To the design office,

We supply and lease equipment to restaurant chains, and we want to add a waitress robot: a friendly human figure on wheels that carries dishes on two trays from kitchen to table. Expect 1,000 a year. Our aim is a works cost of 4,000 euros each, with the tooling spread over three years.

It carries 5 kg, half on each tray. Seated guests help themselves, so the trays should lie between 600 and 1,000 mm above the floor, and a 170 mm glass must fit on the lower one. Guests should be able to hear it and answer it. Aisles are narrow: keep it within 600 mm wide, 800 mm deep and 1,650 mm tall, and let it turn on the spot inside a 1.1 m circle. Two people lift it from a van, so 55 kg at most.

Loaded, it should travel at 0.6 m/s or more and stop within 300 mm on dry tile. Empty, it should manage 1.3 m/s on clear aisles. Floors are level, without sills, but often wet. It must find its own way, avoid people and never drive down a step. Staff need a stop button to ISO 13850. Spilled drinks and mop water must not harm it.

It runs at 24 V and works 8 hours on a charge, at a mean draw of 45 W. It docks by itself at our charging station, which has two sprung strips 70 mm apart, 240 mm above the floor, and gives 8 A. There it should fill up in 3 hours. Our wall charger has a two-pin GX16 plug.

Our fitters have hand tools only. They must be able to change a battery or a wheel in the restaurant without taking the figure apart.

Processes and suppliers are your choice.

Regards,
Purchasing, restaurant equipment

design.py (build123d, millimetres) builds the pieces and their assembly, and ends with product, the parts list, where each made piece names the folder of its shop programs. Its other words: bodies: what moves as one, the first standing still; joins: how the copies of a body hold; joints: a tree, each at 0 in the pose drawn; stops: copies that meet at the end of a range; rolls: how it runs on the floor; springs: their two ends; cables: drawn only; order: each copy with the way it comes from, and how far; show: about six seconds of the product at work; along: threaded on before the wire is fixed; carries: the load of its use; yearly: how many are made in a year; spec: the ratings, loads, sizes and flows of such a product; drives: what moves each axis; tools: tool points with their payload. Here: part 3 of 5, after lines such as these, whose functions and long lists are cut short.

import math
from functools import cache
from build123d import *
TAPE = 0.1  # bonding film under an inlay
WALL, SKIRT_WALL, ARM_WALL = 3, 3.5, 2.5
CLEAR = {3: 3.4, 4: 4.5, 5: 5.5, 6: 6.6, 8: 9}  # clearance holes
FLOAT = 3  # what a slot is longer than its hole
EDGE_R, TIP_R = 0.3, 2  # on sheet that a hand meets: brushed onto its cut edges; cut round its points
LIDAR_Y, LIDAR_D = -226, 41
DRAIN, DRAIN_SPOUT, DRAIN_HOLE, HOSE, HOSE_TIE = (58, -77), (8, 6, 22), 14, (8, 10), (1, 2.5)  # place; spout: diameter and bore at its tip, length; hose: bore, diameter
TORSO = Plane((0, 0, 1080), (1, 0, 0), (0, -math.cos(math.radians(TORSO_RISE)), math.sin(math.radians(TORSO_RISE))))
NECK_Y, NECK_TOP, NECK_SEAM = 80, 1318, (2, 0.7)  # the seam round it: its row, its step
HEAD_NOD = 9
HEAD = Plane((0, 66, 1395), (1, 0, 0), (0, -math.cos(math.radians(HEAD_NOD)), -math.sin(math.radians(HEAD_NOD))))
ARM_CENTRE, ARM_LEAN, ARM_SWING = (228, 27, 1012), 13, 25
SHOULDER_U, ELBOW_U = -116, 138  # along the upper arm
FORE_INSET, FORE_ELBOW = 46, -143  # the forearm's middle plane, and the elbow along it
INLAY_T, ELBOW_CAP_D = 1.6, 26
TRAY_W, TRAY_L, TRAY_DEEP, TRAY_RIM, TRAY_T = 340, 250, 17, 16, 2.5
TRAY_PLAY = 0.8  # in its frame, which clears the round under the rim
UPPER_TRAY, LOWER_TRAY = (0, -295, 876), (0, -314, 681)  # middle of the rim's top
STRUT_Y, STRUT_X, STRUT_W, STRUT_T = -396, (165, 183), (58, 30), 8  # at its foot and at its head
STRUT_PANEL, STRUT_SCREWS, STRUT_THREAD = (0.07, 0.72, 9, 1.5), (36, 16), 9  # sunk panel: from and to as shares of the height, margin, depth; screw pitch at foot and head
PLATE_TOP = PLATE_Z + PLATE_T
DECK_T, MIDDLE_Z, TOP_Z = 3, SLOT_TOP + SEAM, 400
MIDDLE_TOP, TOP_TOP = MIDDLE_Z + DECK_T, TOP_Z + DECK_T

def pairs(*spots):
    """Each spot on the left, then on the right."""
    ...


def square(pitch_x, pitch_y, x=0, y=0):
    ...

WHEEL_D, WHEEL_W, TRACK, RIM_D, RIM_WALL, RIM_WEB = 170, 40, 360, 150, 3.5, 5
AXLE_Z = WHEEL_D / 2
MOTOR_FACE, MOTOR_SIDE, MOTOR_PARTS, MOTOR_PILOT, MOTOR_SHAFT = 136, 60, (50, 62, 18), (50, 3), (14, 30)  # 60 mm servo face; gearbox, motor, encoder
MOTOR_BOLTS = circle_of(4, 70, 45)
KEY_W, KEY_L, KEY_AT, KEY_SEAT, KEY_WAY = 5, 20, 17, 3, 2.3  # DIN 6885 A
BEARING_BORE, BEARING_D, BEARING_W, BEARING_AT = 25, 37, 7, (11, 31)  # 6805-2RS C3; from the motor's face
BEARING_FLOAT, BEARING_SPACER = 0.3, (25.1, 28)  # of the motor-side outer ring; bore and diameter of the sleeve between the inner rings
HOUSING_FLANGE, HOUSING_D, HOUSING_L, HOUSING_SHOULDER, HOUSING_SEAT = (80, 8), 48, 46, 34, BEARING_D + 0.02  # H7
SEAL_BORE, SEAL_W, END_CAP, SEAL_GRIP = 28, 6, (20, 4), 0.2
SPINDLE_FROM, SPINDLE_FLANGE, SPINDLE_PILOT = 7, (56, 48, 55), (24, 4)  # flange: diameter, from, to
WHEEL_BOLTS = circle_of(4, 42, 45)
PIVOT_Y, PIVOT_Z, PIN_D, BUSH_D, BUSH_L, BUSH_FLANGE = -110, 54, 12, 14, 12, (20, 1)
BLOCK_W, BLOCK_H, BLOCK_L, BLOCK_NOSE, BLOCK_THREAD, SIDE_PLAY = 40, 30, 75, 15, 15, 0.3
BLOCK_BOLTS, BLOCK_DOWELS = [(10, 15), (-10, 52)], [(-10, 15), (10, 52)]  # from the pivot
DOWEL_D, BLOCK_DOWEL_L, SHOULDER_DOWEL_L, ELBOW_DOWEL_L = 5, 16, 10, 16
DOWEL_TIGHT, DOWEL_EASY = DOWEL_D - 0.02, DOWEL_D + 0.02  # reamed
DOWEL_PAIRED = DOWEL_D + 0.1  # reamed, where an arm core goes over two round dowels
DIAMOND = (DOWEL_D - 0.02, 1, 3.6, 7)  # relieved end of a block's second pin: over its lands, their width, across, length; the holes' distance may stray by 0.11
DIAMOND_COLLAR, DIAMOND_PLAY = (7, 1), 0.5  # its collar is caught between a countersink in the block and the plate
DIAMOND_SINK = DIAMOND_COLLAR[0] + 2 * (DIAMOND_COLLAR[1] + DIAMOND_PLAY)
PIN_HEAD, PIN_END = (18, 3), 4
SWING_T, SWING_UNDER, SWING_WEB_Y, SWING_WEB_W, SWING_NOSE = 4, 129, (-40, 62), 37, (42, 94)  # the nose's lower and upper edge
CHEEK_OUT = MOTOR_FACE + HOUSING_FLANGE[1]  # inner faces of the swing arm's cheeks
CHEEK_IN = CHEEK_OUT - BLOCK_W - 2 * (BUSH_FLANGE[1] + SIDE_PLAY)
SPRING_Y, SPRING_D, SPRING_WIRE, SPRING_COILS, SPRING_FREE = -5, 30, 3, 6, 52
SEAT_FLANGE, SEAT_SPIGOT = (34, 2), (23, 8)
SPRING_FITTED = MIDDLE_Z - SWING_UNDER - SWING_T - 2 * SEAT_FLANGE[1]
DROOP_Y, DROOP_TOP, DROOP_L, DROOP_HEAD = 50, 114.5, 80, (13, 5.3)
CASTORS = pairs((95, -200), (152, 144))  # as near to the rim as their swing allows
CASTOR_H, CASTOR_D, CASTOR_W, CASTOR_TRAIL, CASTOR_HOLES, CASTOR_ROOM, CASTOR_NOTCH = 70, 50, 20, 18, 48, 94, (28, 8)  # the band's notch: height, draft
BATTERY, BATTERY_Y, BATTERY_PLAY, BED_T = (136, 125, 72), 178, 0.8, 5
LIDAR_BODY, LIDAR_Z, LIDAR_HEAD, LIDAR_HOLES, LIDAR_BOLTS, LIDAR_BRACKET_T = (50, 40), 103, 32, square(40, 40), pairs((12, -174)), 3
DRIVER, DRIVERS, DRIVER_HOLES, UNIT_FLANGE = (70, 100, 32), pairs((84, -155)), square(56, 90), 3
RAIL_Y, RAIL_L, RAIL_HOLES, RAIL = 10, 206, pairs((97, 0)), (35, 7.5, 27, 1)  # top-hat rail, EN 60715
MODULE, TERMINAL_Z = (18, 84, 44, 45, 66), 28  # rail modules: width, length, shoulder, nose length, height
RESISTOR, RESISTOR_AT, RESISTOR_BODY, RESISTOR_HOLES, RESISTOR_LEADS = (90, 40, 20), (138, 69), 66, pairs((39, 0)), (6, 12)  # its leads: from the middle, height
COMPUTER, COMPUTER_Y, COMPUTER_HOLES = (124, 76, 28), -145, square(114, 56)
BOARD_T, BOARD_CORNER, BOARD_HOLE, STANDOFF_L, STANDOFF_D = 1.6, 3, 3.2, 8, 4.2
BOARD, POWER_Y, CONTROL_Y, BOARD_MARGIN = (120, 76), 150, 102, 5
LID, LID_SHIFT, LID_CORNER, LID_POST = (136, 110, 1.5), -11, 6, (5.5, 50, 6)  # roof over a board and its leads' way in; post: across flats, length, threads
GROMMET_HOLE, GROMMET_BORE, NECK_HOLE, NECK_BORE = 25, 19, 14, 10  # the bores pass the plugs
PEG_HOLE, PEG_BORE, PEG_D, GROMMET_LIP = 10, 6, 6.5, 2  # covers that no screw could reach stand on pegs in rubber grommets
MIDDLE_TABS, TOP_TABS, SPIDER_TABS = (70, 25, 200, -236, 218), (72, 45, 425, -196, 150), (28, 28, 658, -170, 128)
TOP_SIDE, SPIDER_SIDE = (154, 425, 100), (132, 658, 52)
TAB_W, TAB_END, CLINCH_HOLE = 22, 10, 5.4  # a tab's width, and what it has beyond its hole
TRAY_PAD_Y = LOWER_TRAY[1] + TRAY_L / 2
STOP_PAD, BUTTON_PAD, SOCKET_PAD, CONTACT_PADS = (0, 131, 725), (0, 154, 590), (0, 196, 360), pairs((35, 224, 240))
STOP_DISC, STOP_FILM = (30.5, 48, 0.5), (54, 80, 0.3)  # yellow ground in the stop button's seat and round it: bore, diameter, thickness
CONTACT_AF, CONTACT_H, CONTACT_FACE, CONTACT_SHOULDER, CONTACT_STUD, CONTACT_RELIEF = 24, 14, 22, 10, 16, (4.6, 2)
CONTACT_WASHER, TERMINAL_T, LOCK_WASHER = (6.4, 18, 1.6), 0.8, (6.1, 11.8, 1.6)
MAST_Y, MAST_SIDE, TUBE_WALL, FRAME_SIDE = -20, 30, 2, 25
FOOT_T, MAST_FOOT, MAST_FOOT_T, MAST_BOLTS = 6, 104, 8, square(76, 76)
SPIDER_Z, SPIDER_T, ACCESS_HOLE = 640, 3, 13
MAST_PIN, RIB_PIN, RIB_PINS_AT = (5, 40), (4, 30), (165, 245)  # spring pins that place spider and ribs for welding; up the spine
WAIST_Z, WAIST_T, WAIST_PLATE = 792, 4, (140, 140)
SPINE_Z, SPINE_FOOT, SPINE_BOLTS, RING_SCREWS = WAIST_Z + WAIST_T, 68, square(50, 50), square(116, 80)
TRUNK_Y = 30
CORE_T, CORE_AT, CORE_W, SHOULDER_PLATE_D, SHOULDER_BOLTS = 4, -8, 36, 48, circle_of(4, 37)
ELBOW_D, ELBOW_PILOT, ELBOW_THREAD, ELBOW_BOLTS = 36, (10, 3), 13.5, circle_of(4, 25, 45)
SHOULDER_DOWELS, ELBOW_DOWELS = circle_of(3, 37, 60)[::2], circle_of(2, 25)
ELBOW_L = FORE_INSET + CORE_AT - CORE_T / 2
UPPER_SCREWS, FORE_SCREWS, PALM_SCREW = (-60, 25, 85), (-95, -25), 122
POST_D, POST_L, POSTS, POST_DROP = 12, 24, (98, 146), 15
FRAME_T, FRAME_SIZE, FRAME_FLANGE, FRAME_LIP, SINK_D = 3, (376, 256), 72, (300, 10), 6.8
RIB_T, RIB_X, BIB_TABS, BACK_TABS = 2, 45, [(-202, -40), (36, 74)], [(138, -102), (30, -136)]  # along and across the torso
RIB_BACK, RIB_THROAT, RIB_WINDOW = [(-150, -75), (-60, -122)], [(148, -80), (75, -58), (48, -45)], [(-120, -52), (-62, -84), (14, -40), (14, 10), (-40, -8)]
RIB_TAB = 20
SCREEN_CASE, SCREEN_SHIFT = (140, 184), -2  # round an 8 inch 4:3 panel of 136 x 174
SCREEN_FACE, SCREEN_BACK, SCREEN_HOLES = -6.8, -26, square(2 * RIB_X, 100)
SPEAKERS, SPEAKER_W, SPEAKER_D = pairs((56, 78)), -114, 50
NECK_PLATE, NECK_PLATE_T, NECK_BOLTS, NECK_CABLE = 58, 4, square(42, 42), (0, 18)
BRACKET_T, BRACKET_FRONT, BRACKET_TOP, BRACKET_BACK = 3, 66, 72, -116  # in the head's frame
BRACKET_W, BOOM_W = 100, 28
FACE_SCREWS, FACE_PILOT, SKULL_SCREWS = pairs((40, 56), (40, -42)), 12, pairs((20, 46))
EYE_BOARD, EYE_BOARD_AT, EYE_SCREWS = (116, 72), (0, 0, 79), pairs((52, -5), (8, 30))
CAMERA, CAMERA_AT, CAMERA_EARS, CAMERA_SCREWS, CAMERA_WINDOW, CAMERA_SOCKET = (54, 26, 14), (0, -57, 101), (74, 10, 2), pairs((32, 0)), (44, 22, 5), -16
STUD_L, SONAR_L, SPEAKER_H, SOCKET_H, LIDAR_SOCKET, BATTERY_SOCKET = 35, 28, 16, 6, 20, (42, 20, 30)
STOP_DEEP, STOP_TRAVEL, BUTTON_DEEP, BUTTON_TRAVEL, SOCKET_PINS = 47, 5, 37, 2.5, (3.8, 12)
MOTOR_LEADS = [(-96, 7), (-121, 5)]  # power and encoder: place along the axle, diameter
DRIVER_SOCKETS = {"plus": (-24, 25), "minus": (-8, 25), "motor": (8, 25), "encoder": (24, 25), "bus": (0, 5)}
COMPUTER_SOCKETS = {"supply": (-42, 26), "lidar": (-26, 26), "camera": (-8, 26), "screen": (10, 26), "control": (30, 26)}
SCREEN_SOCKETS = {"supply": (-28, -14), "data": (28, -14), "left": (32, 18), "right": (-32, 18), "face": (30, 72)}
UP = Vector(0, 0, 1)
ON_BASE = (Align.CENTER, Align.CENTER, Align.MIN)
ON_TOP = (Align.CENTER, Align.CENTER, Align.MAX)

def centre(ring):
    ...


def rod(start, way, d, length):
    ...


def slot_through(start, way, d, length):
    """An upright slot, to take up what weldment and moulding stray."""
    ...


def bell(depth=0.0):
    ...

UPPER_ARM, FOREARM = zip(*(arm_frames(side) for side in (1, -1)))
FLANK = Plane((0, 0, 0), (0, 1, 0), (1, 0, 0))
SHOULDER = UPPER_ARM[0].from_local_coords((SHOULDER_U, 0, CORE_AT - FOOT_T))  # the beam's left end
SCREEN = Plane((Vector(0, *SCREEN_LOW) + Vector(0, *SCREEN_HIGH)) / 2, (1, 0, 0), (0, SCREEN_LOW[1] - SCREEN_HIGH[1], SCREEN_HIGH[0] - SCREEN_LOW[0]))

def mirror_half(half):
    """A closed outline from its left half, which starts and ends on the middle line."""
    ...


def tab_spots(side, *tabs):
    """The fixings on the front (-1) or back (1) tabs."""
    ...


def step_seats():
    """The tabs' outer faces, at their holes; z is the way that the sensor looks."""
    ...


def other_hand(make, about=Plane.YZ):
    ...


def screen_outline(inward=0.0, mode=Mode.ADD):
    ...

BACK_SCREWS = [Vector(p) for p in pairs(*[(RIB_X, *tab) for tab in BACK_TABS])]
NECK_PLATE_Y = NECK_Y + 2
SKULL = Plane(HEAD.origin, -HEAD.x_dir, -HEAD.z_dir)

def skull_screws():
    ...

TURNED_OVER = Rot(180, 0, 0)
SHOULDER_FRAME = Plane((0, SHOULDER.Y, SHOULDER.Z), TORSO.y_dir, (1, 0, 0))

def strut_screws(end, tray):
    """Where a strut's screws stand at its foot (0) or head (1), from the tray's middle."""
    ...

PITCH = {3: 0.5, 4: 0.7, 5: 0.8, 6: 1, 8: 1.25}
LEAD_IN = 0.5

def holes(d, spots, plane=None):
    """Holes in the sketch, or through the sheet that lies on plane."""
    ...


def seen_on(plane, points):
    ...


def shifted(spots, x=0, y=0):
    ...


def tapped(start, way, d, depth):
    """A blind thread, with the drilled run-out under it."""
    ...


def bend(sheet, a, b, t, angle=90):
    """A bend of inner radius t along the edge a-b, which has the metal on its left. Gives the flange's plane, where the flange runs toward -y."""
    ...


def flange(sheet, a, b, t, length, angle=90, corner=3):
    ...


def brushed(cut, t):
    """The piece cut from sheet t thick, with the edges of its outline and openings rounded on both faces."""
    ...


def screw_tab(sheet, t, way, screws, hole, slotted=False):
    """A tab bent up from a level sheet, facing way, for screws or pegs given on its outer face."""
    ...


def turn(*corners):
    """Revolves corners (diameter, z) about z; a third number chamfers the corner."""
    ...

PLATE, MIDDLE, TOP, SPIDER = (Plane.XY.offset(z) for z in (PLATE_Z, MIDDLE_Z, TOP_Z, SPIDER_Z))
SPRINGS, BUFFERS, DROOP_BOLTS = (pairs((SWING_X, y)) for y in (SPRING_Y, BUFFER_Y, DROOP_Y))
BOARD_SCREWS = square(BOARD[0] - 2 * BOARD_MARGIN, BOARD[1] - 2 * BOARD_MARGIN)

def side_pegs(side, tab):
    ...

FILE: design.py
# ---------------------------------------------------------------- drive: z runs outward along the axle from the motor's face
AXLES = [Plane((side * MOTOR_FACE, 0, AXLE_Z), (0, side, 0), (side, 0, 0)) for side in (1, -1)]
PIVOTS = [Plane((side * (CHEEK_OUT + SWING_T), PIVOT_Y, PIVOT_Z), (0, side, 0), (side, 0, 0)) for side in (1, -1)]
CHEEKS = [Plane((side * (CHEEK_OUT + SWING_T), 0, 0), (0, -side, 0), (-side, 0, 0)) for side in (1, -1)]
RIM_FROM = TRACK / 2 - WHEEL_W / 2 - MOTOR_FACE
RIM_TO, RIM_DRAFT = RIM_FROM + WHEEL_W, math.tan(math.radians(1.5))
PIN_GRIP = CHEEK_OUT - CHEEK_IN + 2 * SWING_T + 0.5
CLIPS = {25: (23.9, 1.2, 1.3), 12: (11.5, 1, 1.1)}  # DIN 471: groove, thickness, groove's width


def make_swing_arm_left():
    """The cheek holds the bearing housing; its web lies over the motor and takes the spring, its nose folds round the pivot block."""
    t, (low, high), reach = SWING_T, SWING_NOSE, HOUSING_FLANGE[0] / 2 - 4
    axle, pivot = seen_on(CHEEKS[0], [AXLES[0].origin, PIVOTS[0].origin])
    front, back, nose, top = -SWING_WEB_Y[0], -SWING_WEB_Y[1], pivot[0] + BLOCK_NOSE, SWING_UNDER - t
    with BuildPart() as arm:
        with BuildSketch(CHEEKS[0]):
            Polygon((back, top), (back, AXLE_Z + 14), (-reach, AXLE_Z - reach), (reach, AXLE_Z - reach), (pivot[0] - BLOCK_NOSE, low), (nose, low), (nose, high), (nose - 2 * t, high), (front, top - 2 * t), (front, top), align=None)
            fillet(vertices().filter_by(lambda v: v.Y < top - 1 and v.X < nose - 1), 10)
            holes(HOUSING_D + 0.4, [axle])
            holes(CLEAR[5], shifted(MOTOR_BOLTS, *axle))
            holes(PIN_D, [pivot])
        extrude(amount=t)
        web = flange(CHEEKS[0], (front, top), (back, top), t, SWING_WEB_W)
        holes(CLEAR[5], seen_on(web, SPRINGS[:1]), web)
        half, across = (high - low) / 2, CHEEK_OUT - CHEEK_IN - 2 * t
        cheek = flange(flange(CHEEKS[0], (nose, low), (nose, high), t, across, corner=0), (-half, -across), (half, -across), t, 2 * BLOCK_NOSE, corner=10)
        holes(PIN_D, seen_on(cheek, [PIVOTS[0].origin]), cheek)
    return arm.part


def make_swing_arm_right():
    return other_hand(make_swing_arm_left)


def make_pivot_block():
    """A dowel in the bottom plate places it, and a diamond pin aims it, and with it the wheel."""
    with BuildPart() as block:
        with Locations((0, BLOCK_L / 2 - BLOCK_NOSE)):
            Box(BLOCK_W, BLOCK_L, BLOCK_H, align=ON_BASE)
        with Locations(Plane.YZ * Pos(0, PIVOT_Z - PLATE_TOP)):
            Hole(BUSH_D / 2)
        chamfer(edges().filter_by(GeomType.CIRCLE), LEAD_IN)
        with Locations(BLOCK_DOWELS[0]):
            Hole(DOWEL_TIGHT / 2)
        with Locations(Plane(BLOCK_DOWELS[1], z_dir=-UP)):
            CounterSinkHole(DOWEL_TIGHT / 2, DIAMOND_SINK / 2, BLOCK_H, 90)
        for x, y in BLOCK_BOLTS:
            tapped((x, y, 0), UP, 6, BLOCK_THREAD)
    return block.part


def make_pivot_pin():
    d, (groove, _, width) = PIN_D - 0.03, CLIPS[PIN_D]
    with BuildPart() as pin:
        turn((0, PIN_HEAD[1]), (*PIN_HEAD, LEAD_IN), (PIN_HEAD[0], 0), (d, 0), (d, -PIN_GRIP), (groove, -PIN_GRIP), (groove, -PIN_GRIP - width), (d, -PIN_GRIP - width), (d, -PIN_GRIP - PIN_END, 0.8), (0, -PIN_GRIP - PIN_END))
    return pin.part


def make_bearing_spacer():
    """Between the inner rings; a press backs it while the spindle goes in, so that no force passes the balls."""
    return sleeve(*BEARING_SPACER, BEARING_AT[1] - BEARING_AT[0] - BEARING_W)


def make_bearing_housing():
    """Both outer rings slide in: the wheel-side one is bonded against the shoulder, the other floats."""
    (d, t), (pilot_d, pilot_l), inner, outer = HOUSING_FLANGE, MOTOR_PILOT, BEARING_AT[0] + BEARING_W + BEARING_FLOAT, BEARING_AT[1]
    with BuildPart() as housing:
        turn((d, 0, LEAD_IN), (d, t, LEAD_IN), (HOUSING_D, t), (HOUSING_D, HOUSING_L, 1), (HOUSING_SEAT, HOUSING_L, 0.8), (HOUSING_SEAT, outer), (HOUSING_SHOULDER, outer), (HOUSING_SHOULDER, inner),
             (HOUSING_SEAT, inner), (HOUSING_SEAT, pilot_l + 0.5, 0.8), (pilot_d, pilot_l + 0.5), (pilot_d, 0, LEAD_IN))
        with Locations(*MOTOR_BOLTS):
            Hole(CLEAR[5] / 2, t)
    return housing.part

def make_spindle():
    """Hollow: the motor's shaft and key go in at one end; the other takes the rim and a sealing cap."""
    (d, start, end), (pilot_d, pilot_l), (groove, _, width) = SPINDLE_FLANGE, SPINDLE_PILOT, CLIPS[BEARING_BORE]
    seat, clip, shoulder, bore = BEARING_BORE + 0.01, BEARING_AT[0], BEARING_AT[1] + BEARING_W, MOTOR_SHAFT[0]  # k5
    cap, cap_floor = END_CAP[0], end + pilot_l - END_CAP[1] - LEAD_IN
    with BuildPart() as spindle:
        turn((seat, SPINDLE_FROM, LEAD_IN), (seat, clip - width), (groove, clip - width), (groove, clip), (seat, clip), (seat, shoulder), (SEAL_BORE, shoulder, LEAD_IN), (SEAL_BORE, start), (d, start, LEAD_IN),
             (d, end, LEAD_IN), (pilot_d - 0.04, end), (pilot_d - 0.04, end + pilot_l, LEAD_IN), (cap, end + pilot_l, LEAD_IN), (cap, cap_floor), (bore, cap_floor), (bore, SPINDLE_FROM, LEAD_IN))
        with BuildSketch():
            Rectangle(bore / 2 + KEY_WAY, KEY_W, align=(Align.MIN, Align.CENTER))
        extrude(amount=end + pilot_l, mode=Mode.SUBTRACT)
        with Locations(*[(x, y, end) for x, y in WHEEL_BOLTS]):
            Hole(2.5, end - start)
    return spindle.part


def rim_seat(z):
    """The rim's outer diameter, which has draft toward the motor."""
    return RIM_D - 2 * RIM_DRAFT * (RIM_TO - z)


def make_rim():
    web, bore = SPINDLE_FLANGE[2], RIM_D - 2 * RIM_WALL
    inside = lambda depth: bore - 2 * RIM_DRAFT * (WHEEL_W + depth)
    with BuildPart() as rim:
        turn((rim_seat(RIM_FROM), RIM_FROM), (RIM_D, RIM_TO), (bore, RIM_TO), (bore - 1, web + RIM_WEB), (SPINDLE_PILOT[0], web + RIM_WEB), (SPINDLE_PILOT[0], web, LEAD_IN), (inside(web - RIM_FROM - 10), web), (inside(-10), RIM_FROM))
        fillet([e for e in edges().filter_by(GeomType.CIRCLE) if e.radius > RIM_D / 3 and web - 1 < e.center().Z < web + RIM_WEB + 1], 2)
        with Locations(*[(x, y, web) for x, y in WHEEL_BOLTS]):
            Hole(CLEAR[5] / 2, RIM_WEB)
    return rim.part


def make_tyre():
    middle, shoulder = (RIM_FROM + RIM_TO) / 2, WHEEL_D / 2 - 2
    with BuildPart() as tyre:
        with BuildSketch(Plane.XZ):
            with BuildLine():
                Polyline((shoulder, RIM_FROM), (rim_seat(RIM_FROM) / 2 + 0.03, RIM_FROM), (RIM_D / 2 + 0.03, RIM_TO), (shoulder, RIM_TO))
                ThreePointArc((shoulder, RIM_TO), (WHEEL_D / 2, middle), (shoulder, RIM_FROM))
            make_face()
            fillet(vertices().group_by(Axis.X)[-1], 3)
        revolve(axis=Axis.Z)
    return tyre.part


def make_spring():
    """Presses with 73 N; with the drive's own weight each wheel stands on about 103 N, and the castors keep over half the weight."""
    with BuildPart() as spring:
        Cylinder(SPRING_D / 2, SPRING_FITTED, align=ON_BASE)
        Hole(SPRING_D / 2 - SPRING_WIRE)
    return spring.part


def make_spring_seat():
    (d, t), (spigot, length) = SEAT_FLANGE, SEAT_SPIGOT
    with BuildPart() as seat:
        turn((5, 0), (d, 0), (d, t), (spigot, t), (spigot, t + length, 1), (5, t + length))
    return seat.part


# ---------------------------------------------------------------- mast and upper frame: two weldments of square tube and plate
BEAM = Vector(0, SHOULDER.Y, SHOULDER.Z)
SPINE_FROM, SPINE_TO = Vector(0, MAST_Y, SPINE_Z + FOOT_T), BEAM - UP * FRAME_SIDE / 2
SPINE = Plane(SPINE_FROM, (1, 0, 0), SPINE_TO - SPINE_FROM)
SPINE_L, SPINE_LEAN = (SPINE_TO - SPINE_FROM).length, SPINE.z_dir.get_angle(UP)
MAST_L, NECK_PLATE_Z = WAIST_Z - TOP_TOP - MAST_FOOT_T, NECK_TOP - WALL - NECK_PLATE_T
NECK_POST_L = NECK_PLATE_Z - BEAM.Z - FRAME_SIDE / 2
SHOULDER_PLATES = [Plane(arm.from_local_coords((SHOULDER_U, 0, CORE_AT - FOOT_T)), (0, -1, 0), arm.z_dir) for arm in UPPER_ARM]
TUBE_CORNER, VENT = 4, 10
MAST_PIN_AT = SPIDER_Z - MAST_PIN[0] / 2 - TOP_TOP - MAST_FOOT_T


def square_tube(side, start, end, start_cut=0.0, end_cut=0.0, pins=()):
    """A tube along z; each cut rises toward +y by its angle. pins: diameter and height of holes across it."""
    with BuildPart() as tube:
        with BuildSketch(Plane.XY.offset(start - side)):
            RectangleRounded(side, side, TUBE_CORNER)
            RectangleRounded(side - 2 * TUBE_WALL, side - 2 * TUBE_WALL, TUBE_CORNER - TUBE_WALL, mode=Mode.SUBTRACT)
        extrude(amount=end - start + 2 * side)
        split(bisect_by=Plane((0, 0, start), z_dir=UP.rotate(Axis.X, start_cut)), keep=Keep.TOP)
        split(bisect_by=Plane((0, 0, end), z_dir=UP.rotate(Axis.X, end_cut)), keep=Keep.BOTTOM)
        for d, z in pins:
            with Locations(Plane.YZ * Pos(0, z)):
                Hole(d / 2)
    return tube.part


def make_mast():
    return square_tube(MAST_SIDE, 0, MAST_L, pins=[(MAST_PIN[0], MAST_PIN_AT)])


def make_spine():
    return square_tube(FRAME_SIDE, 0, SPINE_L, SPINE_LEAN, SPINE_LEAN, [(RIB_PIN[0], z) for z in RIB_PINS_AT])


def make_shoulder_beam():
    return square_tube(FRAME_SIDE, -SHOULDER.X, SHOULDER.X, ARM_LEAN, -ARM_LEAN)


def make_neck_post():
    return square_tube(FRAME_SIDE, 0, NECK_POST_L)


def end_plate(size, t, *groups):
    """A plate on a tube's end, with a vent and groups of holes (diameter, spots)."""
    with BuildPart() as plate:
        with BuildSketch():
            RectangleRounded(*size, 6)
            for d, spots in groups:
                holes(d, spots)
        extrude(amount=t)
    return plate.part


def make_mast_foot():
    return end_plate((MAST_FOOT, MAST_FOOT), MAST_FOOT_T, (VENT, [(0, 0)]), (8, MAST_BOLTS))


def make_waist_plate():
    return end_plate(WAIST_PLATE, WAIST_T, (VENT, [(0, 0)]), (CLEAR[6], SPINE_BOLTS), (CLEAR[4], RING_SCREWS), (GROMMET_HOLE, [(0, TRUNK_Y - MAST_Y)]), (DRAIN_HOLE, shifted([DRAIN], 0, -MAST_Y)))


def make_spine_foot():
    return end_plate((SPINE_FOOT, SPINE_FOOT), FOOT_T, (VENT, [(0, 0)]), (6, SPINE_BOLTS))


def make_neck_plate():
    return end_plate((NECK_PLATE, NECK_PLATE), NECK_PLATE_T, (VENT, [(0, BEAM.Y - NECK_PLATE_Y)]), (NECK_HOLE, [NECK_CABLE]), (4, NECK_BOLTS))


def make_shoulder_plate():
    with BuildPart() as plate:
        with BuildSketch():
            Circle(SHOULDER_PLATE_D / 2)
            holes(VENT, [(0, 0)])
            holes(5, SHOULDER_BOLTS)
            holes(DOWEL_TIGHT, SHOULDER_DOWELS)
        extrude(amount=FOOT_T)
    return plate.part


def make_spider():
    """A cross on the mast, whose tabs carry the top of the skirt, the side panels and the lower tray."""
    front, back, reach = SPIDER_TABS[3] + 2 * SPIDER_T, SPIDER_TABS[4] - 2 * SPIDER_T, SPIDER_SIDE[0] - 2 * SPIDER_T
    with BuildPart() as spider:
        with BuildSketch(SPIDER):
            with Locations((0, (front + back) / 2)):
                Rectangle(2 * SPIDER_TABS[0] + TAB_W, back - front)
            with Locations((0, MAST_Y)):
                Rectangle(2 * reach, SPIDER_SIDE[2] + TAB_W)
                fillet(vertices().filter_by(lambda v: abs(v.X) < reach - 1 and front + 1 < v.Y < back - 1), 20)
                RectangleRounded(MAST_SIDE + 0.4, MAST_SIDE + 0.4, TUBE_CORNER, mode=Mode.SUBTRACT)
            holes(ACCESS_HOLE, shifted(SPINE_BOLTS, 0, MAST_Y))
            holes(GROMMET_HOLE, [(0, TRUNK_Y)])
        extrude(amount=SPIDER_T)
        for side in (1, -1):
            screw_tab(SPIDER, SPIDER_T, (0, side, 0), tab_spots(side, SPIDER_TABS), CLINCH_HOLE)
            screw_tab(SPIDER, SPIDER_T, (side, 0, 0), side_pegs(side, SPIDER_SIDE), PEG_HOLE)
    return spider.part


RIB = Plane(TORSO.origin + Vector(FRAME_SIDE / 2, 0, 0), TORSO.y_dir, (1, 0, 0))
SCREEN_SCREWS = [SCREEN.from_local_coords((x, y, SCREEN_BACK)) for x, y in SCREEN_HOLES]
BIB_SCREWS = [TORSO.from_local_coords(p) for p in pairs(*[(RIB_X, *tab) for tab in BIB_TABS])]


def make_rib_left():
    """Hangs on two pins in the spine's side and is welded there; its tabs carry bib, screen, back and hatch."""
    def edge(screw, way):
        middle, half = screw - way * 2 * RIB_T, RIB.z_dir.cross(way) * RIB_TAB / 2
        return seen_on(RIB, [middle - half, middle + half])

    back_high, back_low = (TORSO.from_local_coords(p) for p in BACK_SCREWS[::2])
    tabs = [(back_low, -TORSO.z_dir, CLINCH_HOLE), (back_high, -TORSO.z_dir, CLINCH_HOLE), (BIB_SCREWS[2], TORSO.z_dir, CLEAR[4]), (SCREEN_SCREWS[2], SCREEN.z_dir, CLEAR[4]), (SCREEN_SCREWS[0], SCREEN.z_dir, CLEAR[4]), (BIB_SCREWS[0], TORSO.z_dir, CLEAR[4])]
    ends = [edge(screw, way) for screw, way, _ in tabs]
    root = lambda k, depth: [tuple(Vector(p) - Vector(*seen_on(RIB, [RIB.origin + tabs[k][1]])[0]) * depth) for p in ends[k]]
    lug = lambda k, depth=5: [root(k, depth)[0], *ends[k], root(k, depth)[1]]
    with BuildPart() as rib:
        with BuildSketch(RIB):
            Polygon(*RIB_BACK, *lug(0), *lug(1)[:3], *RIB_THROAT, *lug(2, 22), *lug(3), *lug(4), *lug(5)[:3], root(5, 18)[1], align=None)
            with BuildSketch(mode=Mode.SUBTRACT):
                Polygon(*RIB_WINDOW, align=None)
                fillet(vertices(), 8)
            holes(RIB_PIN[0] + 0.3, seen_on(RIB, [SPINE.from_local_coords((0, 0, z)) for z in RIB_PINS_AT]))
        extrude(amount=RIB_T)
        for (screw, _, hole), (a, b) in zip(tabs, ends):
            plane = flange(RIB, a, b, RIB_T, RIB_X + 8 - FRAME_SIDE / 2 - 2 * RIB_T)
            holes(hole, seen_on(plane, [screw]), plane)
    return rib.part


def make_rib_right():
    return other_hand(make_rib_left)


UPRIGHT = Plane(HEAD.from_local_coords((0, 0, BRACKET_FRONT)), (-1, 0, 0), -HEAD.z_dir)


def make_head_bracket():
    """One strip: foot on the neck, upright for the face, boom and tab for the skull."""
    t, nod, half, boom = BRACKET_T, math.radians(HEAD_NOD), NECK_PLATE / 2, BOOM_W / 2
    low = (NECK_TOP + 2 * t * (1 - math.sin(nod)) - UPRIGHT.origin.Z) / math.cos(nod)
    top, wide, reach = BRACKET_TOP - 2 * t, BRACKET_W / 2, BRACKET_FRONT - BRACKET_BACK - 4 * t
    with BuildPart() as bracket:
        with BuildSketch(UPRIGHT):
            Polygon(*mirror_half([(0, low), (half, low), (half, low + 4), (wide, low + 12), (wide, top - 4), (boom, top - 4), (boom, top), (0, top)]), align=None)
            fillet(vertices().filter_by(lambda v: abs(v.X) > wide - 1), 5)
            with Locations((0, 6)):
                RectangleRounded(56, 70, 8, mode=Mode.SUBTRACT)
            holes(CLEAR[4], FACE_SCREWS)
        extrude(amount=t)
        foot = flange(UPRIGHT, (-half, low), (half, low), t, NECK_PLATE_Y + half - UPRIGHT.from_local_coords((0, low, 2 * t)).Y, 90 - HEAD_NOD)
        holes(CLEAR[4], seen_on(foot, shifted(NECK_BOLTS, 0, NECK_PLATE_Y)), foot)
        holes(NECK_HOLE, seen_on(foot, shifted([NECK_CABLE], 0, NECK_PLATE_Y)), foot)
        tab = bend(flange(UPRIGHT, (boom, top), (-boom, top), t, reach, corner=0), (-boom, -reach), (boom, -reach), t)
        screws = seen_on(tab, [SKULL.from_local_coords(p) for p in skull_screws()])
        with BuildSketch(tab):
            Rectangle(BOOM_W, -screws[0][1], align=(Align.CENTER, Align.MAX))
            with Locations((0, screws[0][1])):
                RectangleRounded(math.dist(*screws) + 16, 16, 3)
            holes(CLINCH_HOLE, screws)
        extrude(amount=t)
    return bracket.part


# ---------------------------------------------------------------- arm cores and tray frames; the right arm's cores are the left's, turned over
ELBOWS = [Plane(arm.from_local_coords((FORE_ELBOW, 0, CORE_T / 2)), arm.x_dir, arm.z_dir) for arm in FOREARM]
POST_SEATS = [Plane(arm.from_local_coords((u, side * POST_DROP, -CORE_T / 2)), arm.x_dir, -arm.z_dir) for arm, side in zip(FOREARM, (1, -1)) for u in POSTS]


def make_upper_arm_core():
    with BuildPart() as core:
        with BuildSketch():
            with Locations(((SHOULDER_U + ELBOW_U) / 2, 0)):
                SlotCenterToCenter(ELBOW_U - SHOULDER_U, CORE_W + 2)
            with Locations((SHOULDER_U, 0)):
                Circle(SHOULDER_PLATE_D / 2 + 2)
            holes(CLEAR[5], seen_on(UPPER_ARM[0], [SHOULDER_PLATES[0].from_local_coords(p) for p in SHOULDER_BOLTS] + [ELBOWS[0].from_local_coords(p) for p in ELBOW_BOLTS]))
            holes(CLEAR[4], [(u, 0) for u in UPPER_SCREWS])
            holes(ELBOW_PILOT[0], [(ELBOW_U, 0)])
            holes(DOWEL_PAIRED, seen_on(UPPER_ARM[0], [SHOULDER_PLATES[0].from_local_coords(p) for p in SHOULDER_DOWELS] + [ELBOWS[0].from_local_coords(p) for p in ELBOW_DOWELS]))
        extrude(amount=CORE_T / 2, both=True)
    return core.part


def make_forearm_core():
    half, hand = CORE_W / 2 + 1, POST_DROP + 9
    with BuildPart() as core:
        with BuildSketch():
            Polygon((FORE_ELBOW, -half), (POSTS[1] + 9, -half), (POSTS[1] + 9, hand), (POSTS[0] - 9, hand), (POSTS[0] - 40, half), (FORE_ELBOW, half), align=None)
            fillet(vertices().filter_by(lambda v: v.X > 0), 8)
            with Locations((FORE_ELBOW, 0)):
                Circle(half)
            holes(CLEAR[5], shifted(ELBOW_BOLTS, FORE_ELBOW) + [(u, POST_DROP) for u in POSTS])
            holes(CLEAR[4], [(u, 0) for u in (*FORE_SCREWS, PALM_SCREW)])
            holes(ELBOW_PILOT[0], [(FORE_ELBOW, 0)])
            holes(DOWEL_PAIRED, shifted(ELBOW_DOWELS, FORE_ELBOW))
        extrude(amount=CORE_T / 2, both=True)
    return core.part


def make_elbow_spacer():
    d, length = ELBOW_PILOT[0] - 0.2, ELBOW_PILOT[1]
    with BuildPart() as spacer:
        turn((0, -length), (d, -length, LEAD_IN), (d, 0), (ELBOW_D, 0, LEAD_IN), (ELBOW_D, ELBOW_L, LEAD_IN), (d, ELBOW_L), (d, ELBOW_L + length, LEAD_IN), (0, ELBOW_L + length))
        for x, y in ELBOW_BOLTS:
            tapped((x, y, 0), UP, 5, ELBOW_THREAD)
            tapped((x, y, ELBOW_L), -UP, 5, ELBOW_THREAD)
        with Locations(*ELBOW_DOWELS):  # each hole takes a short dowel from either end
            Hole(DOWEL_TIGHT / 2)
    return spacer.part


def make_elbow_cap():
    with BuildPart() as cap:
        turn((0, 0), (ELBOW_CAP_D, 0), (ELBOW_CAP_D, 2.5, 1), (12, 2.5), (12, 3.5, LEAD_IN), (0, 3.5))
    return cap.part


def make_tray_post():
    with BuildPart() as post:
        turn((5, 0), (POST_D, 0, LEAD_IN), (POST_D, POST_L, LEAD_IN), (5, POST_L))
    return post.part


UPPER_FRAME, LOWER_FRAME = (Plane(Vector(tray) - UP * (TRAY_T + FRAME_T)) for tray in (UPPER_TRAY, LOWER_TRAY))
POST_ENDS = [seat.from_local_coords((0, 0, POST_L)) for seat in POST_SEATS]
STRUT_FOOT, STRUT_HEAD = Vector(STRUT_X[0], STRUT_Y, LOWER_TRAY[2]), Vector(STRUT_X[1], STRUT_Y, UPPER_FRAME.origin.Z)
STRUT_L, STRUT_LEAN = (STRUT_HEAD - STRUT_FOOT).length, UP.get_angle(STRUT_HEAD - STRUT_FOOT)
STRUTS = [Pos(side * STRUT_X[0], STRUT_Y, LOWER_TRAY[2]) * Rot(0, 0, 90 * side) * Rot(90 + STRUT_LEAN, 0, 0) for side in (1, -1)]


def tray_opening():
    RectangleRounded(TRAY_W - 2 * (TRAY_RIM - TRAY_PLAY), TRAY_L - 2 * (TRAY_RIM - TRAY_PLAY), 25, mode=Mode.SUBTRACT)


def upper_frame_cut():
    """Holds the upper tray; a flange on each side lies against the posts of a hand."""
    end, lean, t = UPPER_FRAME.to_local_coords(centre(POST_ENDS[:2])), math.radians(ARM_LEAN), FRAME_T
    down = (2 * t * math.sin(lean) - t - end.Z) / math.cos(lean)
    root, half = end.X - down * math.sin(lean) - 2 * t * math.cos(lean), FRAME_FLANGE / 2
    with BuildPart() as frame:
        with BuildSketch(UPPER_FRAME):
            RectangleRounded(*FRAME_SIZE, 8)
            tray_opening()
            with Locations(*pairs((root + 10, end.Y))):
                Rectangle(20, FRAME_FLANGE, mode=Mode.SUBTRACT)
            with Locations(*pairs(*[(root + 7, end.Y + k * (half + t / 2)) for k in (1, -1)])):  # bend reliefs
                SlotOverall(20, t, mode=Mode.SUBTRACT)
        extrude(amount=t)
        with Locations(*[UPPER_FRAME.from_local_coords((x, y, t)) for x, y in strut_screws(1, UPPER_TRAY)]):
            CounterSinkHole(CLEAR[3] / 2, SINK_D / 2, t, 90)
        for side, ends in ((1, POST_ENDS[:2]), (-1, POST_ENDS[2:])):
            plane = flange(UPPER_FRAME, (side * root, end.Y - side * half), (side * root, end.Y + side * half), t, down + 9, ARM_LEAN - 90, 6)
            with BuildSketch(plane):
                with Locations(*seen_on(plane, ends)):
                    SlotOverall(CLEAR[5] + FLOAT, CLEAR[5])
            extrude(amount=t, mode=Mode.SUBTRACT)
    return frame.part


def make_upper_frame():
    return brushed(upper_frame_cut(), FRAME_T)


def lower_frame_cut():
    """Lies under the lower tray; its lip is screwed through the skirt to the spider."""
    back, (width, depth) = TRAY_L / 2 - 2 * FRAME_T, FRAME_LIP
    with BuildPart() as frame:
        with BuildSketch(LOWER_FRAME):
            with Locations((0, -FRAME_T - EDGE_R)):  # its back edge keeps off the bend
                RectangleRounded(TRAY_W, TRAY_L - 2 * (FRAME_T + EDGE_R), 8)
            Rectangle(width, back, align=(Align.CENTER, Align.MIN))
            tray_opening()
            holes(CLEAR[3], strut_screws(0, LOWER_TRAY))
        extrude(amount=FRAME_T)
        lip = flange(LOWER_FRAME, (width / 2, back), (-width / 2, back), FRAME_T, depth, -90)
        screws = seen_on(lip, tab_spots(-1, SPIDER_TABS))
        with BuildSketch(lip):
            with Locations((0, screws[0][1])):
                RectangleRounded(math.dist(*screws) + TAB_W, 16, 3)
        extrude(amount=FRAME_T)
        add([slot_through((p.X, TRAY_PAD_Y + 1, p.Z), (0, -1, 0), CLEAR[4], FRAME_T + 2) for p in tab_spots(-1, SPIDER_TABS)], mode=Mode.SUBTRACT)
    return frame.part


def make_lower_frame():
    return brushed(lower_frame_cut(), FRAME_T)


def strut_width(share):
    return STRUT_W[0] + (STRUT_W[1] - STRUT_W[0]) * share


def make_strut():
    """Lies along y with its outer face up; both ends are cut to its lean."""
    (low, high, margin, depth), upright = STRUT_PANEL, Vector(0, 1, 0).rotate(Axis.X, -STRUT_LEAN)
    blade = lambda a, b, inward: [(k * (strut_width(s) / 2 - inward), s * STRUT_L) for k, s in ((-1, a), (1, a), (1, b), (-1, b))]
    with BuildPart() as strut:
        with BuildSketch():
            Polygon(*blade(-0.05, 1.05, 0), align=None)
        extrude(amount=STRUT_T / 2, both=True)
        split(bisect_by=Plane((0, 0, 0), z_dir=upright), keep=Keep.TOP)
        split(bisect_by=Plane((0, STRUT_L, 0), z_dir=upright), keep=Keep.BOTTOM)
        with BuildSketch(Plane.XY.offset(STRUT_T / 2)):
            Polygon(*blade(low, high, margin), align=None)
            fillet(vertices(), 5)
        extrude(amount=-depth, mode=Mode.SUBTRACT)
        for k in (1, -1):
            tapped((k * STRUT_SCREWS[0] / 2, 0, 0), upright, 3, STRUT_THREAD)
            tapped((k * STRUT_SCREWS[1] / 2, STRUT_L, 0), -upright, 3, STRUT_THREAD)
    return strut.part


def make_charge_contact():
    """Meets the dock's sprung strips. Its shoulder passes the skirt's wall, so that the nut clamps washer and terminal on metal alone"""
    (relief, width), corners = CONTACT_RELIEF, CONTACT_AF + 4
    with BuildPart() as contact:
        turn((0, CONTACT_H), (corners, CONTACT_H, (corners - CONTACT_FACE) / 2), (corners, 0), (CONTACT_SHOULDER, 0), (CONTACT_SHOULDER, -WALL), (relief, -WALL), (relief, -WALL - width), (6, -WALL - width),
             (6, -CONTACT_STUD, 0.7), (0, -CONTACT_STUD))
        with BuildSketch():
            RegularPolygon(CONTACT_AF / 2, 6, major_radius=False)
        extrude(amount=CONTACT_STUD, both=True, mode=Mode.INTERSECT)
    return contact.part


# ---------------------------------------------------------------- circuit boards
def bare_board(size, spots):
    with BuildPart() as board:
        with BuildSketch():
            RectangleRounded(*size, BOARD_CORNER)
            holes(BOARD_HOLE, spots)
        extrude(amount=BOARD_T)
    return board.part


def make_power_board():
    return bare_board(BOARD, BOARD_SCREWS)


def make_control_board():
    return bare_board(BOARD, BOARD_SCREWS)


def make_eye_board():
    return bare_board(EYE_BOARD, EYE_SCREWS)


def make_drip_lid():
    with BuildPart() as lid:
        with BuildSketch():
            RectangleRounded(*LID[:2], LID_CORNER)
            holes(CLEAR[3], shifted(BOARD_SCREWS, 0, -LID_SHIFT))
        extrude(amount=LID[2])
    return lid.part


HEADS = {"ISO7380": {4: (7.6, 2.2), 5: (9.5, 2.75), 6: (10.5, 3.3), 8: (14, 4.4)}, "ISO4762": {5: (8.5, 5), 6: (10, 6)}, "ISO7045": {3: (5.6, 2.4)}, "ISO10642": {3: (6.72, 1.86)},
         "TAPPING": {2.9: (5.5, 2.4), 3.9: (7.4, 3.2)}}
# Machine screws in the running gear and the frame carry a locking patch
SCREWS = {"Castor screw": "ISO7380 M6x8", "Bridge screw": "ISO4762 M6x45", "Strap screw": "ISO7380 M5x12", "Hatch screw": "ISO7380 M4x8",
          "Block screw": "ISO4762 M6x20", "Pillar screw": "ISO7380 M8x20", "Band screw": "ISO7380 M4x8", "Bracket screw": "ISO7380 M5x8",
          "Lidar screw": "ISO7045 M3x8", "Cover screw": "TAPPING 3.9x13", "Seat screw": "ISO7380 M5x12", "Buffer screw": "ISO7380 M6x8", "Motor screw": "ISO4762 M5x20", "Wheel screw": "ISO4762 M5x12",
          "Unit screw": "ISO7380 M4x8", "Board screw": "ISO7045 M3x6", "Mast screw": "ISO7380 M8x12", "Spine screw": "ISO4762 M6x10", "Ring screw": "TAPPING 3.9x16",
          "Front skirt screw": "TAPPING 3.9x13", "Back skirt screw": "ISO7380 M4x10", "Bib screw": "TAPPING 3.9x13", "Screen screw": "ISO7380 M4x8", "Back screw": "ISO7380 M4x8", "Neck screw": "ISO7380 M4x10",
          "Face screw": "TAPPING 3.9x13", "Skull screw": "ISO7380 M4x8", "Eye screw": "TAPPING 2.9x9.5", "Shoulder screw": "ISO7380 M5x10", "Elbow screw": "ISO7380 M5x16", "Post screw": "ISO7380 M5x12",
          "Arm screw": "TAPPING 3.9x16", "Strut head screw": "ISO10642 M3x10", "Strut foot screw": "ISO7045 M3x12", "Tray screw": "ISO7380 M4x30"}


@cache
def make_screw(size):
    standard, thread = size.split()
    d, length = map(float, thread.lstrip("M").split("x"))
    head, high = HEADS[standard][d]
    top = {"ISO4762": [(head, high)], "ISO10642": []}.get(standard, [(head, 0.35 * high), (0.65 * head, high)])
    under, crown = ([(d, -high), (head, 0)], 0) if standard == "ISO10642" else ([(d, 0), (head, 0)], high)
    tip = [(0.8, -length), (d, 0.8 * d - length)] if standard == "TAPPING" else [(d, -length, 0.08 * d)]
    with BuildPart() as screw:
        turn((0, -length), *tip, *under, *top, (0, crown))
        with BuildSketch(Plane.XY.offset(crown)):
            RegularPolygon(0.3 * d, 6, major_radius=False)
        extrude(amount=-0.55 * high, mode=Mode.SUBTRACT)
    return screw.part


def sleeve(bore, d, length, start=0):
    with BuildPart() as part:
        turn((bore, start), (d, start), (d, start + length), (bore, start + length))
    return part.part


def stepped_round(*corners):
    with BuildPart() as part:
        turn(*corners)
    return part.part


def make_nut(d, across, high):
    with BuildPart() as nut:
        with BuildSketch():
            RegularPolygon(across / 2, 6, major_radius=False)
            holes(d, [(0, 0)])
        extrude(amount=high)
    return nut.part


def make_dowel(length):
    return stepped_round((0, 0), (DOWEL_D, 0, LEAD_IN), (DOWEL_D, length, LEAD_IN), (0, length))


def make_split_ring(bore, d, length, start=0):
    """A spring pin, or a lock washer pressed flat."""
    with BuildPart() as ring:
        add(sleeve(bore, d, length, start))
        Box(d, 0.6, 2 * length, align=(Align.MIN, Align.CENTER, Align.CENTER), mode=Mode.SUBTRACT)
    return ring.part


def make_diamond_pin():
    """Pressed in up to its collar; its lower end bears on two lands, which face along y."""
    (d, land, across, length), (collar, thick) = DIAMOND, DIAMOND_COLLAR
    length += DIAMOND_PLAY
    with BuildPart() as pin:
        turn((0, 0), (d, 0, LEAD_IN), (d, length), (0, length))
        with BuildSketch():
            Polygon(*[(k * x / 2, k * y / 2) for k in (1, -1) for x, y in ((land, -d), (across, 0), (land, d))], align=None)
        extrude(amount=length, mode=Mode.INTERSECT)
        turn((0, length), (collar, length), (collar, length + thick), (DOWEL_D, length + thick), (DOWEL_D, BLOCK_DOWEL_L, LEAD_IN), (0, BLOCK_DOWEL_L))
    return pin.part


def make_spring_pin(d, length):
    return make_split_ring(0.6 * d, d, length, -length / 2)


def make_droop_bolt():
    with BuildPart() as bolt:
        with BuildSketch():
            RegularPolygon(DROOP_HEAD[0] / 2, 6, major_radius=False)
        extrude(amount=DROOP_HEAD[1])
        Cylinder(4, DROOP_L, align=ON_TOP)
    return bolt.part


def make_circlip(shaft):
    groove, t, _ = CLIPS[shaft]
    with BuildPart() as clip:
        with BuildSketch():
            with Locations((-0.4, 0)):
                Circle(groove / 2 + 0.9 + 0.06 * shaft)
            with Locations(*[(groove / 2 + 1.6, k * 2.4) for k in (1, -1)]):
                Circle(2)
                Circle(0.85, mode=Mode.SUBTRACT)
            Circle(groove / 2, mode=Mode.SUBTRACT)
            Rectangle(shaft, 1.4, align=(Align.MIN, Align.CENTER), mode=Mode.SUBTRACT)
        extrude(amount=t)
    return clip.part


def make_bush():
    (flange_d, t), bore, d = BUSH_FLANGE, PIN_D + 0.02, BUSH_D + 0.04
    return stepped_round((bore, t), (flange_d, t), (flange_d, 0), (d, 0), (d, t - BUSH_L), (bore, t - BUSH_L))


def make_shaft_seal():
    """Its rubber coat is tight in the housing, and its lip bears on the spindle."""
    d, lip = BEARING_D + SEAL_GRIP, SEAL_BORE - 3 * SEAL_GRIP
    return stepped_round((SEAL_BORE + 2, 0), (d, 0), (d, SEAL_W), (SEAL_BORE + 2, SEAL_W), (lip, 2), (lip, 1.5))


def make_end_cap():
    d, width = END_CAP[0] + SEAL_GRIP, END_CAP[1]
    return stepped_round((d - 3, 0), (d, 0), (d, width), (0, width), (0, width - 1.5), (d - 3, width - 1.5))


def make_gear_motor():
    """Planetary gearbox, brushless motor and encoder cap, behind a 60 mm servo face."""
    with BuildPart() as motor:
        start = 0
        for length, less, corner in zip(MOTOR_PARTS, (0, 1, 4), (2, 8, 12)):
            with BuildSketch(Plane.XY.offset(-start)):
                Rectangle(MOTOR_SIDE - less, MOTOR_SIDE - less)
                chamfer(vertices(), corner)
            extrude(amount=-length)
            start += length
        Cylinder(MOTOR_PILOT[0] / 2 - 0.02, MOTOR_PILOT[1], align=ON_BASE)
        add([rod((0, 0, z), (0, 1, 0), d + 5, MOTOR_SIDE / 2 + 5) for z, d in MOTOR_LEADS])  # cable glands
        add([rod((x, y, 0), -UP, 5, 10) for x, y in MOTOR_BOLTS] + [rod((0, 0, 5), -UP, MOTOR_SHAFT[0] + 0.1, 15), rod((0, 0, -9.9), -UP, 24.2, 10.2)], mode=Mode.SUBTRACT)
    return motor.part


KEY_PLANE = Plane((MOTOR_SHAFT[0] / 2 - KEY_SEAT, 0, KEY_AT), (0, 0, 1), (1, 0, 0))


def make_key():
    with BuildPart() as key:
        with BuildSketch():
            SlotOverall(KEY_L, KEY_W)
        extrude(amount=KEY_W)
    return key.part


def make_motor_shaft():
    with BuildPart() as shaft:
        turn((0, -20), (24, -20), (24, -10), (MOTOR_SHAFT[0] - 0.02, -10), (MOTOR_SHAFT[0] - 0.02, MOTOR_SHAFT[1], LEAD_IN), (0, MOTOR_SHAFT[1]))
        add(KEY_PLANE.location * make_key(), mode=Mode.SUBTRACT)
    return shaft.part


def make_castor_plate():
    with BuildPart() as plate:
        with BuildSketch():
            RectangleRounded(CASTOR_HOLES + 12, CASTOR_HOLES + 12, 5)
            holes(6.2, square(CASTOR_HOLES, CASTOR_HOLES))
        extrude(amount=-2)
        turn((0, -2), (29, -2), (37, -5.6), (8, -5.6), (8, -12.2), (11.6, -12.2), (7.2, -14), (0, -14))  # upper race and king pin
    return plate.part


CASTOR_AXLE = Plane((-CASTOR_TRAIL, 0, CASTOR_D / 2 - CASTOR_H), (1, 0, 0), (0, 1, 0))


def make_castor_fork():
    with BuildPart() as fork:
        with BuildSketch(Plane.XZ):
            Polygon((-20, -10), (-CASTOR_TRAIL - 7.8, CASTOR_AXLE.origin.Z), (-CASTOR_TRAIL + 4.5, CASTOR_AXLE.origin.Z - 6.3), (20, -18), (20, -10), align=None)
            with Locations((-CASTOR_TRAIL, CASTOR_AXLE.origin.Z)):
                Circle(7.8)
        extrude(amount=14.5, both=True)
        with Locations((0, 0, -12)):
            Box(100, 25, 60, align=ON_TOP, mode=Mode.SUBTRACT)
        turn((0, -10), (40, -10), (37, -6), (0, -6))  # lower race
        Hole(4.1, 13)
        with Locations(CASTOR_AXLE):
            Cylinder(3, 36)
    return fork.part


def make_castor_wheel():
    half = [(15, 12.3), (15, 4), (33, 4), (33, CASTOR_W / 2), (CASTOR_D, CASTOR_W / 2, 2)]
    with BuildPart() as wheel:
        add(CASTOR_AXLE.location * stepped_round((6.2, 12.3), *half, *[(d, -z, *rest) for d, z, *rest in half[::-1]], (6.2, -12.3)))
    return wheel.part


def block(size, sockets=(), threads=()):
    """A boxed unit on z = 0, with sockets (place, size) and tapped holes (place, diameter, depth) from below."""
    with BuildPart() as unit:
        with BuildSketch():
            RectangleRounded(*size[:2], 3)
        extrude(amount=size[2])
        for place, socket in sockets:
            with Locations(place):
                Box(*socket)
        for (x, y), d, depth in threads:
            add(rod((x, y, 0), UP, d, depth), mode=Mode.SUBTRACT)
    return unit.part

def make_battery():
    return block(BATTERY, [(place, (16, 18, 10)) for place in pairs((BATTERY[0] / 2, *BATTERY_SOCKET[:2]))] + [((-BATTERY[0] / 2, *BATTERY_SOCKET[::2]), (16, 10, 6))])


def make_lidar():
    with BuildPart() as lidar:
        add(block((LIDAR_BODY[0], *LIDAR_BODY), [((0, LIDAR_BODY[0] / 2, LIDAR_SOCKET), (12, 10, 8))], [(spot, 3, 6) for spot in LIDAR_HOLES]))
        turn((0, LIDAR_BODY[1]), (LIDAR_D, LIDAR_BODY[1]), (LIDAR_D, LIDAR_BODY[1] + LIDAR_HEAD, 1), (0, LIDAR_BODY[1] + LIDAR_HEAD))
    return lidar.part


def flanged_unit(size, body, screws, sockets):
    """A finned case on a plate with screw holes; the sockets stand on its top."""
    with BuildPart() as unit:
        with BuildSketch():
            RectangleRounded(*size[:2], 3)
            holes(CLEAR[4], screws)
        extrude(amount=UNIT_FLANGE)
        add(block((*body, size[2]), [((x, y, size[2]), (12, 9, 2 * SOCKET_H)) for x, y in sockets]))
        with Locations((0, -body[1] / 2, size[2])):
            with GridLocations(6, 0, int(body[0] / 6) - 1, 1):
                Box(3, 30, 8, mode=Mode.SUBTRACT)
    return unit.part


def make_servo_driver():
    return flanged_unit(DRIVER, (DRIVER[0], DRIVER[1] - 20), DRIVER_HOLES, DRIVER_SOCKETS.values())


def make_computer():
    return flanged_unit(COMPUTER, (COMPUTER[0] - 20, COMPUTER[1]), COMPUTER_HOLES, COMPUTER_SOCKETS.values())


def make_brake_resistor():
    with BuildPart() as resistor:
        with BuildSketch():
            RectangleRounded(*RESISTOR[:2], 3)
            holes(CLEAR[4], RESISTOR_HOLES)
        extrude(amount=UNIT_FLANGE)
        Box(RESISTOR_BODY, *RESISTOR[1:], align=ON_BASE)
    return resistor.part


def make_depth_camera():
    with BuildPart() as camera:
        add(block(CAMERA, [((CAMERA_SOCKET, 0, 0), (12, 9, SOCKET_H))]))
        with BuildSketch():
            SlotOverall(*CAMERA_EARS[:2])
            holes(BOARD_HOLE, CAMERA_SCREWS)
        extrude(amount=CAMERA_EARS[2])
    return camera.part


def make_lid_post():
    (across, length, threads), d, undercut = LID_POST, 3, 1.5 * PITCH[3]
    with BuildPart() as post:
        turn((0, -threads), (d, -threads, 0.3), (d, -undercut), (d - 0.65, -undercut), (d - 0.65, 0), (across + 1, 0, 0.45), (across + 1, length, 0.45), (d, length), (d, length - threads), (0, length - threads))
        with BuildSketch():
            RegularPolygon(across / 2, 6, major_radius=False, rotation=30)
        extrude(amount=length, both=True, mode=Mode.INTERSECT)
    return post.part


def make_hose_tie():
    t, width = HOSE_TIE
    with BuildPart() as tie:
        add(sleeve(HOSE[1], HOSE[1] + 2 * t, width, -width / 2))
        with Locations((0, -(HOSE[1] + t) / 2)):
            Box(5, 3.6, 4.7, align=(Align.CENTER, Align.MAX, Align.CENTER))
    return tie.part


def make_rail():
    width, high, base, t = RAIL
    with BuildPart() as rail:
        with BuildSketch(Plane.YZ):
            Polygon(*mirror_half([(0, 0), (base / 2, 0), (base / 2, high - t), (width / 2, high - t), (width / 2, high), (base / 2 - t, high), (base / 2 - t, t), (0, t)]), align=None)
        extrude(amount=RAIL_L / 2, both=True)
        holes(CLEAR[4], RAIL_HOLES, Plane.XY)
    return rail.part


def make_rail_module(units, nose=True, lever=False):
    """A device that clips on the rail, with screw terminals at both ends."""
    (width, length, shoulder, nose_l, height), (rail, high, _, t) = MODULE, RAIL
    top = [(length / 2, shoulder)] + ([(nose_l / 2, shoulder), (nose_l / 2, height), (0, height)] if nose else [(0, shoulder)])
    with BuildPart() as module:
        with BuildSketch(Plane.YZ):
            Polygon(*mirror_half([(0, high), (rail / 2, high), (rail / 2, high - t), (rail / 2 - 0.6, high - t), (rail / 2 + 0.6, 3), (length / 2, 3)] + top), align=None)
        extrude(amount=units * width / 2 - 0.1, both=True)
        with Locations((0, 0, shoulder)):
            with GridLocations(width, length - 18, units, 2):
                Hole(3, 6)
        if lever:
            with Locations((0, 5, height)):
                Box(width - 5, 7, 16)
    return module.part


def make_screen():
    """Touch screen with its own computer, amplifier and microphone; it lies on the ribs, behind the bib."""
    with BuildPart() as screen:
        with BuildSketch(Plane.XY.offset(SCREEN_BACK)):
            with Locations((0, SCREEN_SHIFT)):
                screen_outline()
        extrude(amount=SCREEN_FACE - SCREEN_BACK)
        with Locations(*[(x, y, SCREEN_BACK) for x, y in SCREEN_SOCKETS.values()]):
            Box(12, 9, 2 * SOCKET_H)
        add([rod((x, y, SCREEN_BACK), UP, 4, 8) for x, y in SCREEN_HOLES], mode=Mode.SUBTRACT)
    return screen.part


def make_speaker():
    return stepped_round((0, 4), (14, 4), (SPEAKER_D - 8, 0), (SPEAKER_D, 0), (SPEAKER_D, 2.5), (SPEAKER_D - 6, 2.5), (26, 9), (26, SPEAKER_H), (0, SPEAKER_H))


def make_stop_body():
    return stepped_round((0, -13), (22, -13), (22, 0), (29.5, 0), (29.5, 11, 1), (18.3, 11), (18.3, 5), (0, 5))


def make_stop_head():
    with BuildPart() as head:
        turn((0, 5 + STOP_TRAVEL), (18, 5 + STOP_TRAVEL), (18, 20), (40, 20), (40, 39), (0, 39))
        fillet(edges().group_by(Axis.Z)[-1], 9)
    return head.part


def make_stop_contacts():
    with BuildPart() as contacts:
        with Locations((0, 0, -13)):
            Box(29.5, 29.5, 6, align=ON_TOP)
            Box(20, 38, STOP_DEEP - 13, align=ON_TOP)
    return contacts.part


def make_stop_film():
    """Yellow ground on the skirt, round the stop button's seat"""
    (bore, d, t), back = STOP_FILM, Vector(0, 1, 0)
    start = Vector(STOP_PAD) - back * 20
    with BuildPart() as film:
        add((rod(start, back, d, 60) & bell(-TAPE - t)) - bell(-TAPE))
        add(rod(start, back, bore, 60), mode=Mode.SUBTRACT)
    return film.part


def make_button_body():
    with BuildPart() as body:
        turn((0, -30), (17, -30), (17, -16), (19, -16), (19, 0), (22, 0), (22, 2, 0.8), (14.7, 2), (14.7, -0.5 - BUTTON_TRAVEL), (0, -0.5 - BUTTON_TRAVEL))
        with Locations((0, 0, -30)):
            with GridLocations(4.75, 0, 3, 1):
                Box(0.5, 2.8, BUTTON_DEEP - 30, align=ON_TOP)
    return body.part


def make_charger_socket():
    """GX16 with two pins; its flange lies behind the panel."""
    with BuildPart() as socket:
        turn((0, -7.5), (16, -7.5), (16, -2.5), (19, -2.5), (19, 0), (16, 0), (16, 11.5, 0.4), (13.2, 11.5), (13.2, 1), (0, 1))
        add([rod((x, 0, -SOCKET_PINS[1]), UP, 2, 21.5) for x in (SOCKET_PINS[0], -SOCKET_PINS[0])])
    return socket.part


def make_ring_terminal():
    with BuildPart() as terminal:
        with BuildSketch():
            Circle(6)
            Rectangle(5, 12, align=(Align.CENTER, Align.MAX))
            holes(6.4, [(0, 0)])
        extrude(amount=TERMINAL_T)
        add(rod((0, -11, 2.4), (0, -1, 0), 4.8, 10))
    return terminal.part


def make_grommet(hole, bore, panel):
    lip = hole + 0.45 * (hole - bore)
    return stepped_round((bore, -GROMMET_LIP), (lip, -GROMMET_LIP, 1), (lip, 0), (hole, 0), (hole, panel), (lip, panel), (lip, panel + GROMMET_LIP, 1), (bore, panel + GROMMET_LIP))


# ---------------------------------------------------------------- places
def at(point, way=UP, ahead=0.0):
    """A place whose z is way, moved on along it."""
    way = Vector(way).normalized()
    return Plane(Vector(*point) + way * ahead, z_dir=way).location


def level(spots, z, way=UP):
    return [at((x, y, z), way) for x, y in spots]


def on(plane, spots, z=0.0, side=1):
    return [at(plane.from_local_coords((x, y, z)), plane.z_dir * side) for x, y in spots]


FRONT, BACK = Vector(0, -1, 0), Vector(0, 1, 0)
DOWEL_LINE = Vector(BLOCK_DOWELS[1]) - Vector(BLOCK_DOWELS[0])  # a diamond pin's lands stand across it
CASTOR_PLACES = [Pos(x, y, CASTOR_H) * Rot(0, 0, -90) for x, y in CASTORS]
FLANKS = [FLANK.location, Plane((0, 0, 0), (0, -1, 0), (-1, 0, 0)).location]
SHOULDER_FRAMES = [SHOULDER_FRAME.location, Plane(SHOULDER_FRAME.origin, -SHOULDER_FRAME.x_dir, (-1, 0, 0)).location]
HANDS = [Location(), TURNED_OVER]
POWER, CONTROL = Plane((0, POWER_Y, MIDDLE_Z + STANDOFF_L)), Plane((0, CONTROL_Y, TOP_Z + STANDOFF_L))
EYES, CAMERA_SEAT = (Plane(HEAD.from_local_coords(point), HEAD.x_dir, HEAD.z_dir) for point in (EYE_BOARD_AT, CAMERA_AT))
STOP, BUTTON = (Plane(pad, (1, 0, 0), BACK) for pad in (STOP_PAD, BUTTON_PAD))
CONTACT_BACKS = [Plane(Vector(pad) + FRONT * WALL, (1, 0, side), FRONT) for pad, side in zip(CONTACT_PADS, (1, -1))]
SPEAKER_PLACES = [Plane(TORSO.from_local_coords((x, s, SPEAKER_W + TAPE)), TORSO.x_dir, TORSO.z_dir) for x, s in SPEAKERS]
CONTACT_STACK = [CONTACT_WASHER[2], CONTACT_WASHER[2] + TERMINAL_T, CONTACT_WASHER[2] + TERMINAL_T + LOCK_WASHER[2]]  # under terminal, lock washer and nut
SOCKET = Plane(Vector(SOCKET_PAD) + FRONT * WALL, (1, 0, 0), BACK)
STEP_SEATS = step_seats()
PEG_GROMMETS = ([at(p, BACK) for p in tab_spots(-1, MIDDLE_TABS)]
                + [at(p, (-side, 0, 0)) for tab in (TOP_SIDE, SPIDER_SIDE) for side in (1, -1) for p in side_pegs(side, tab)])
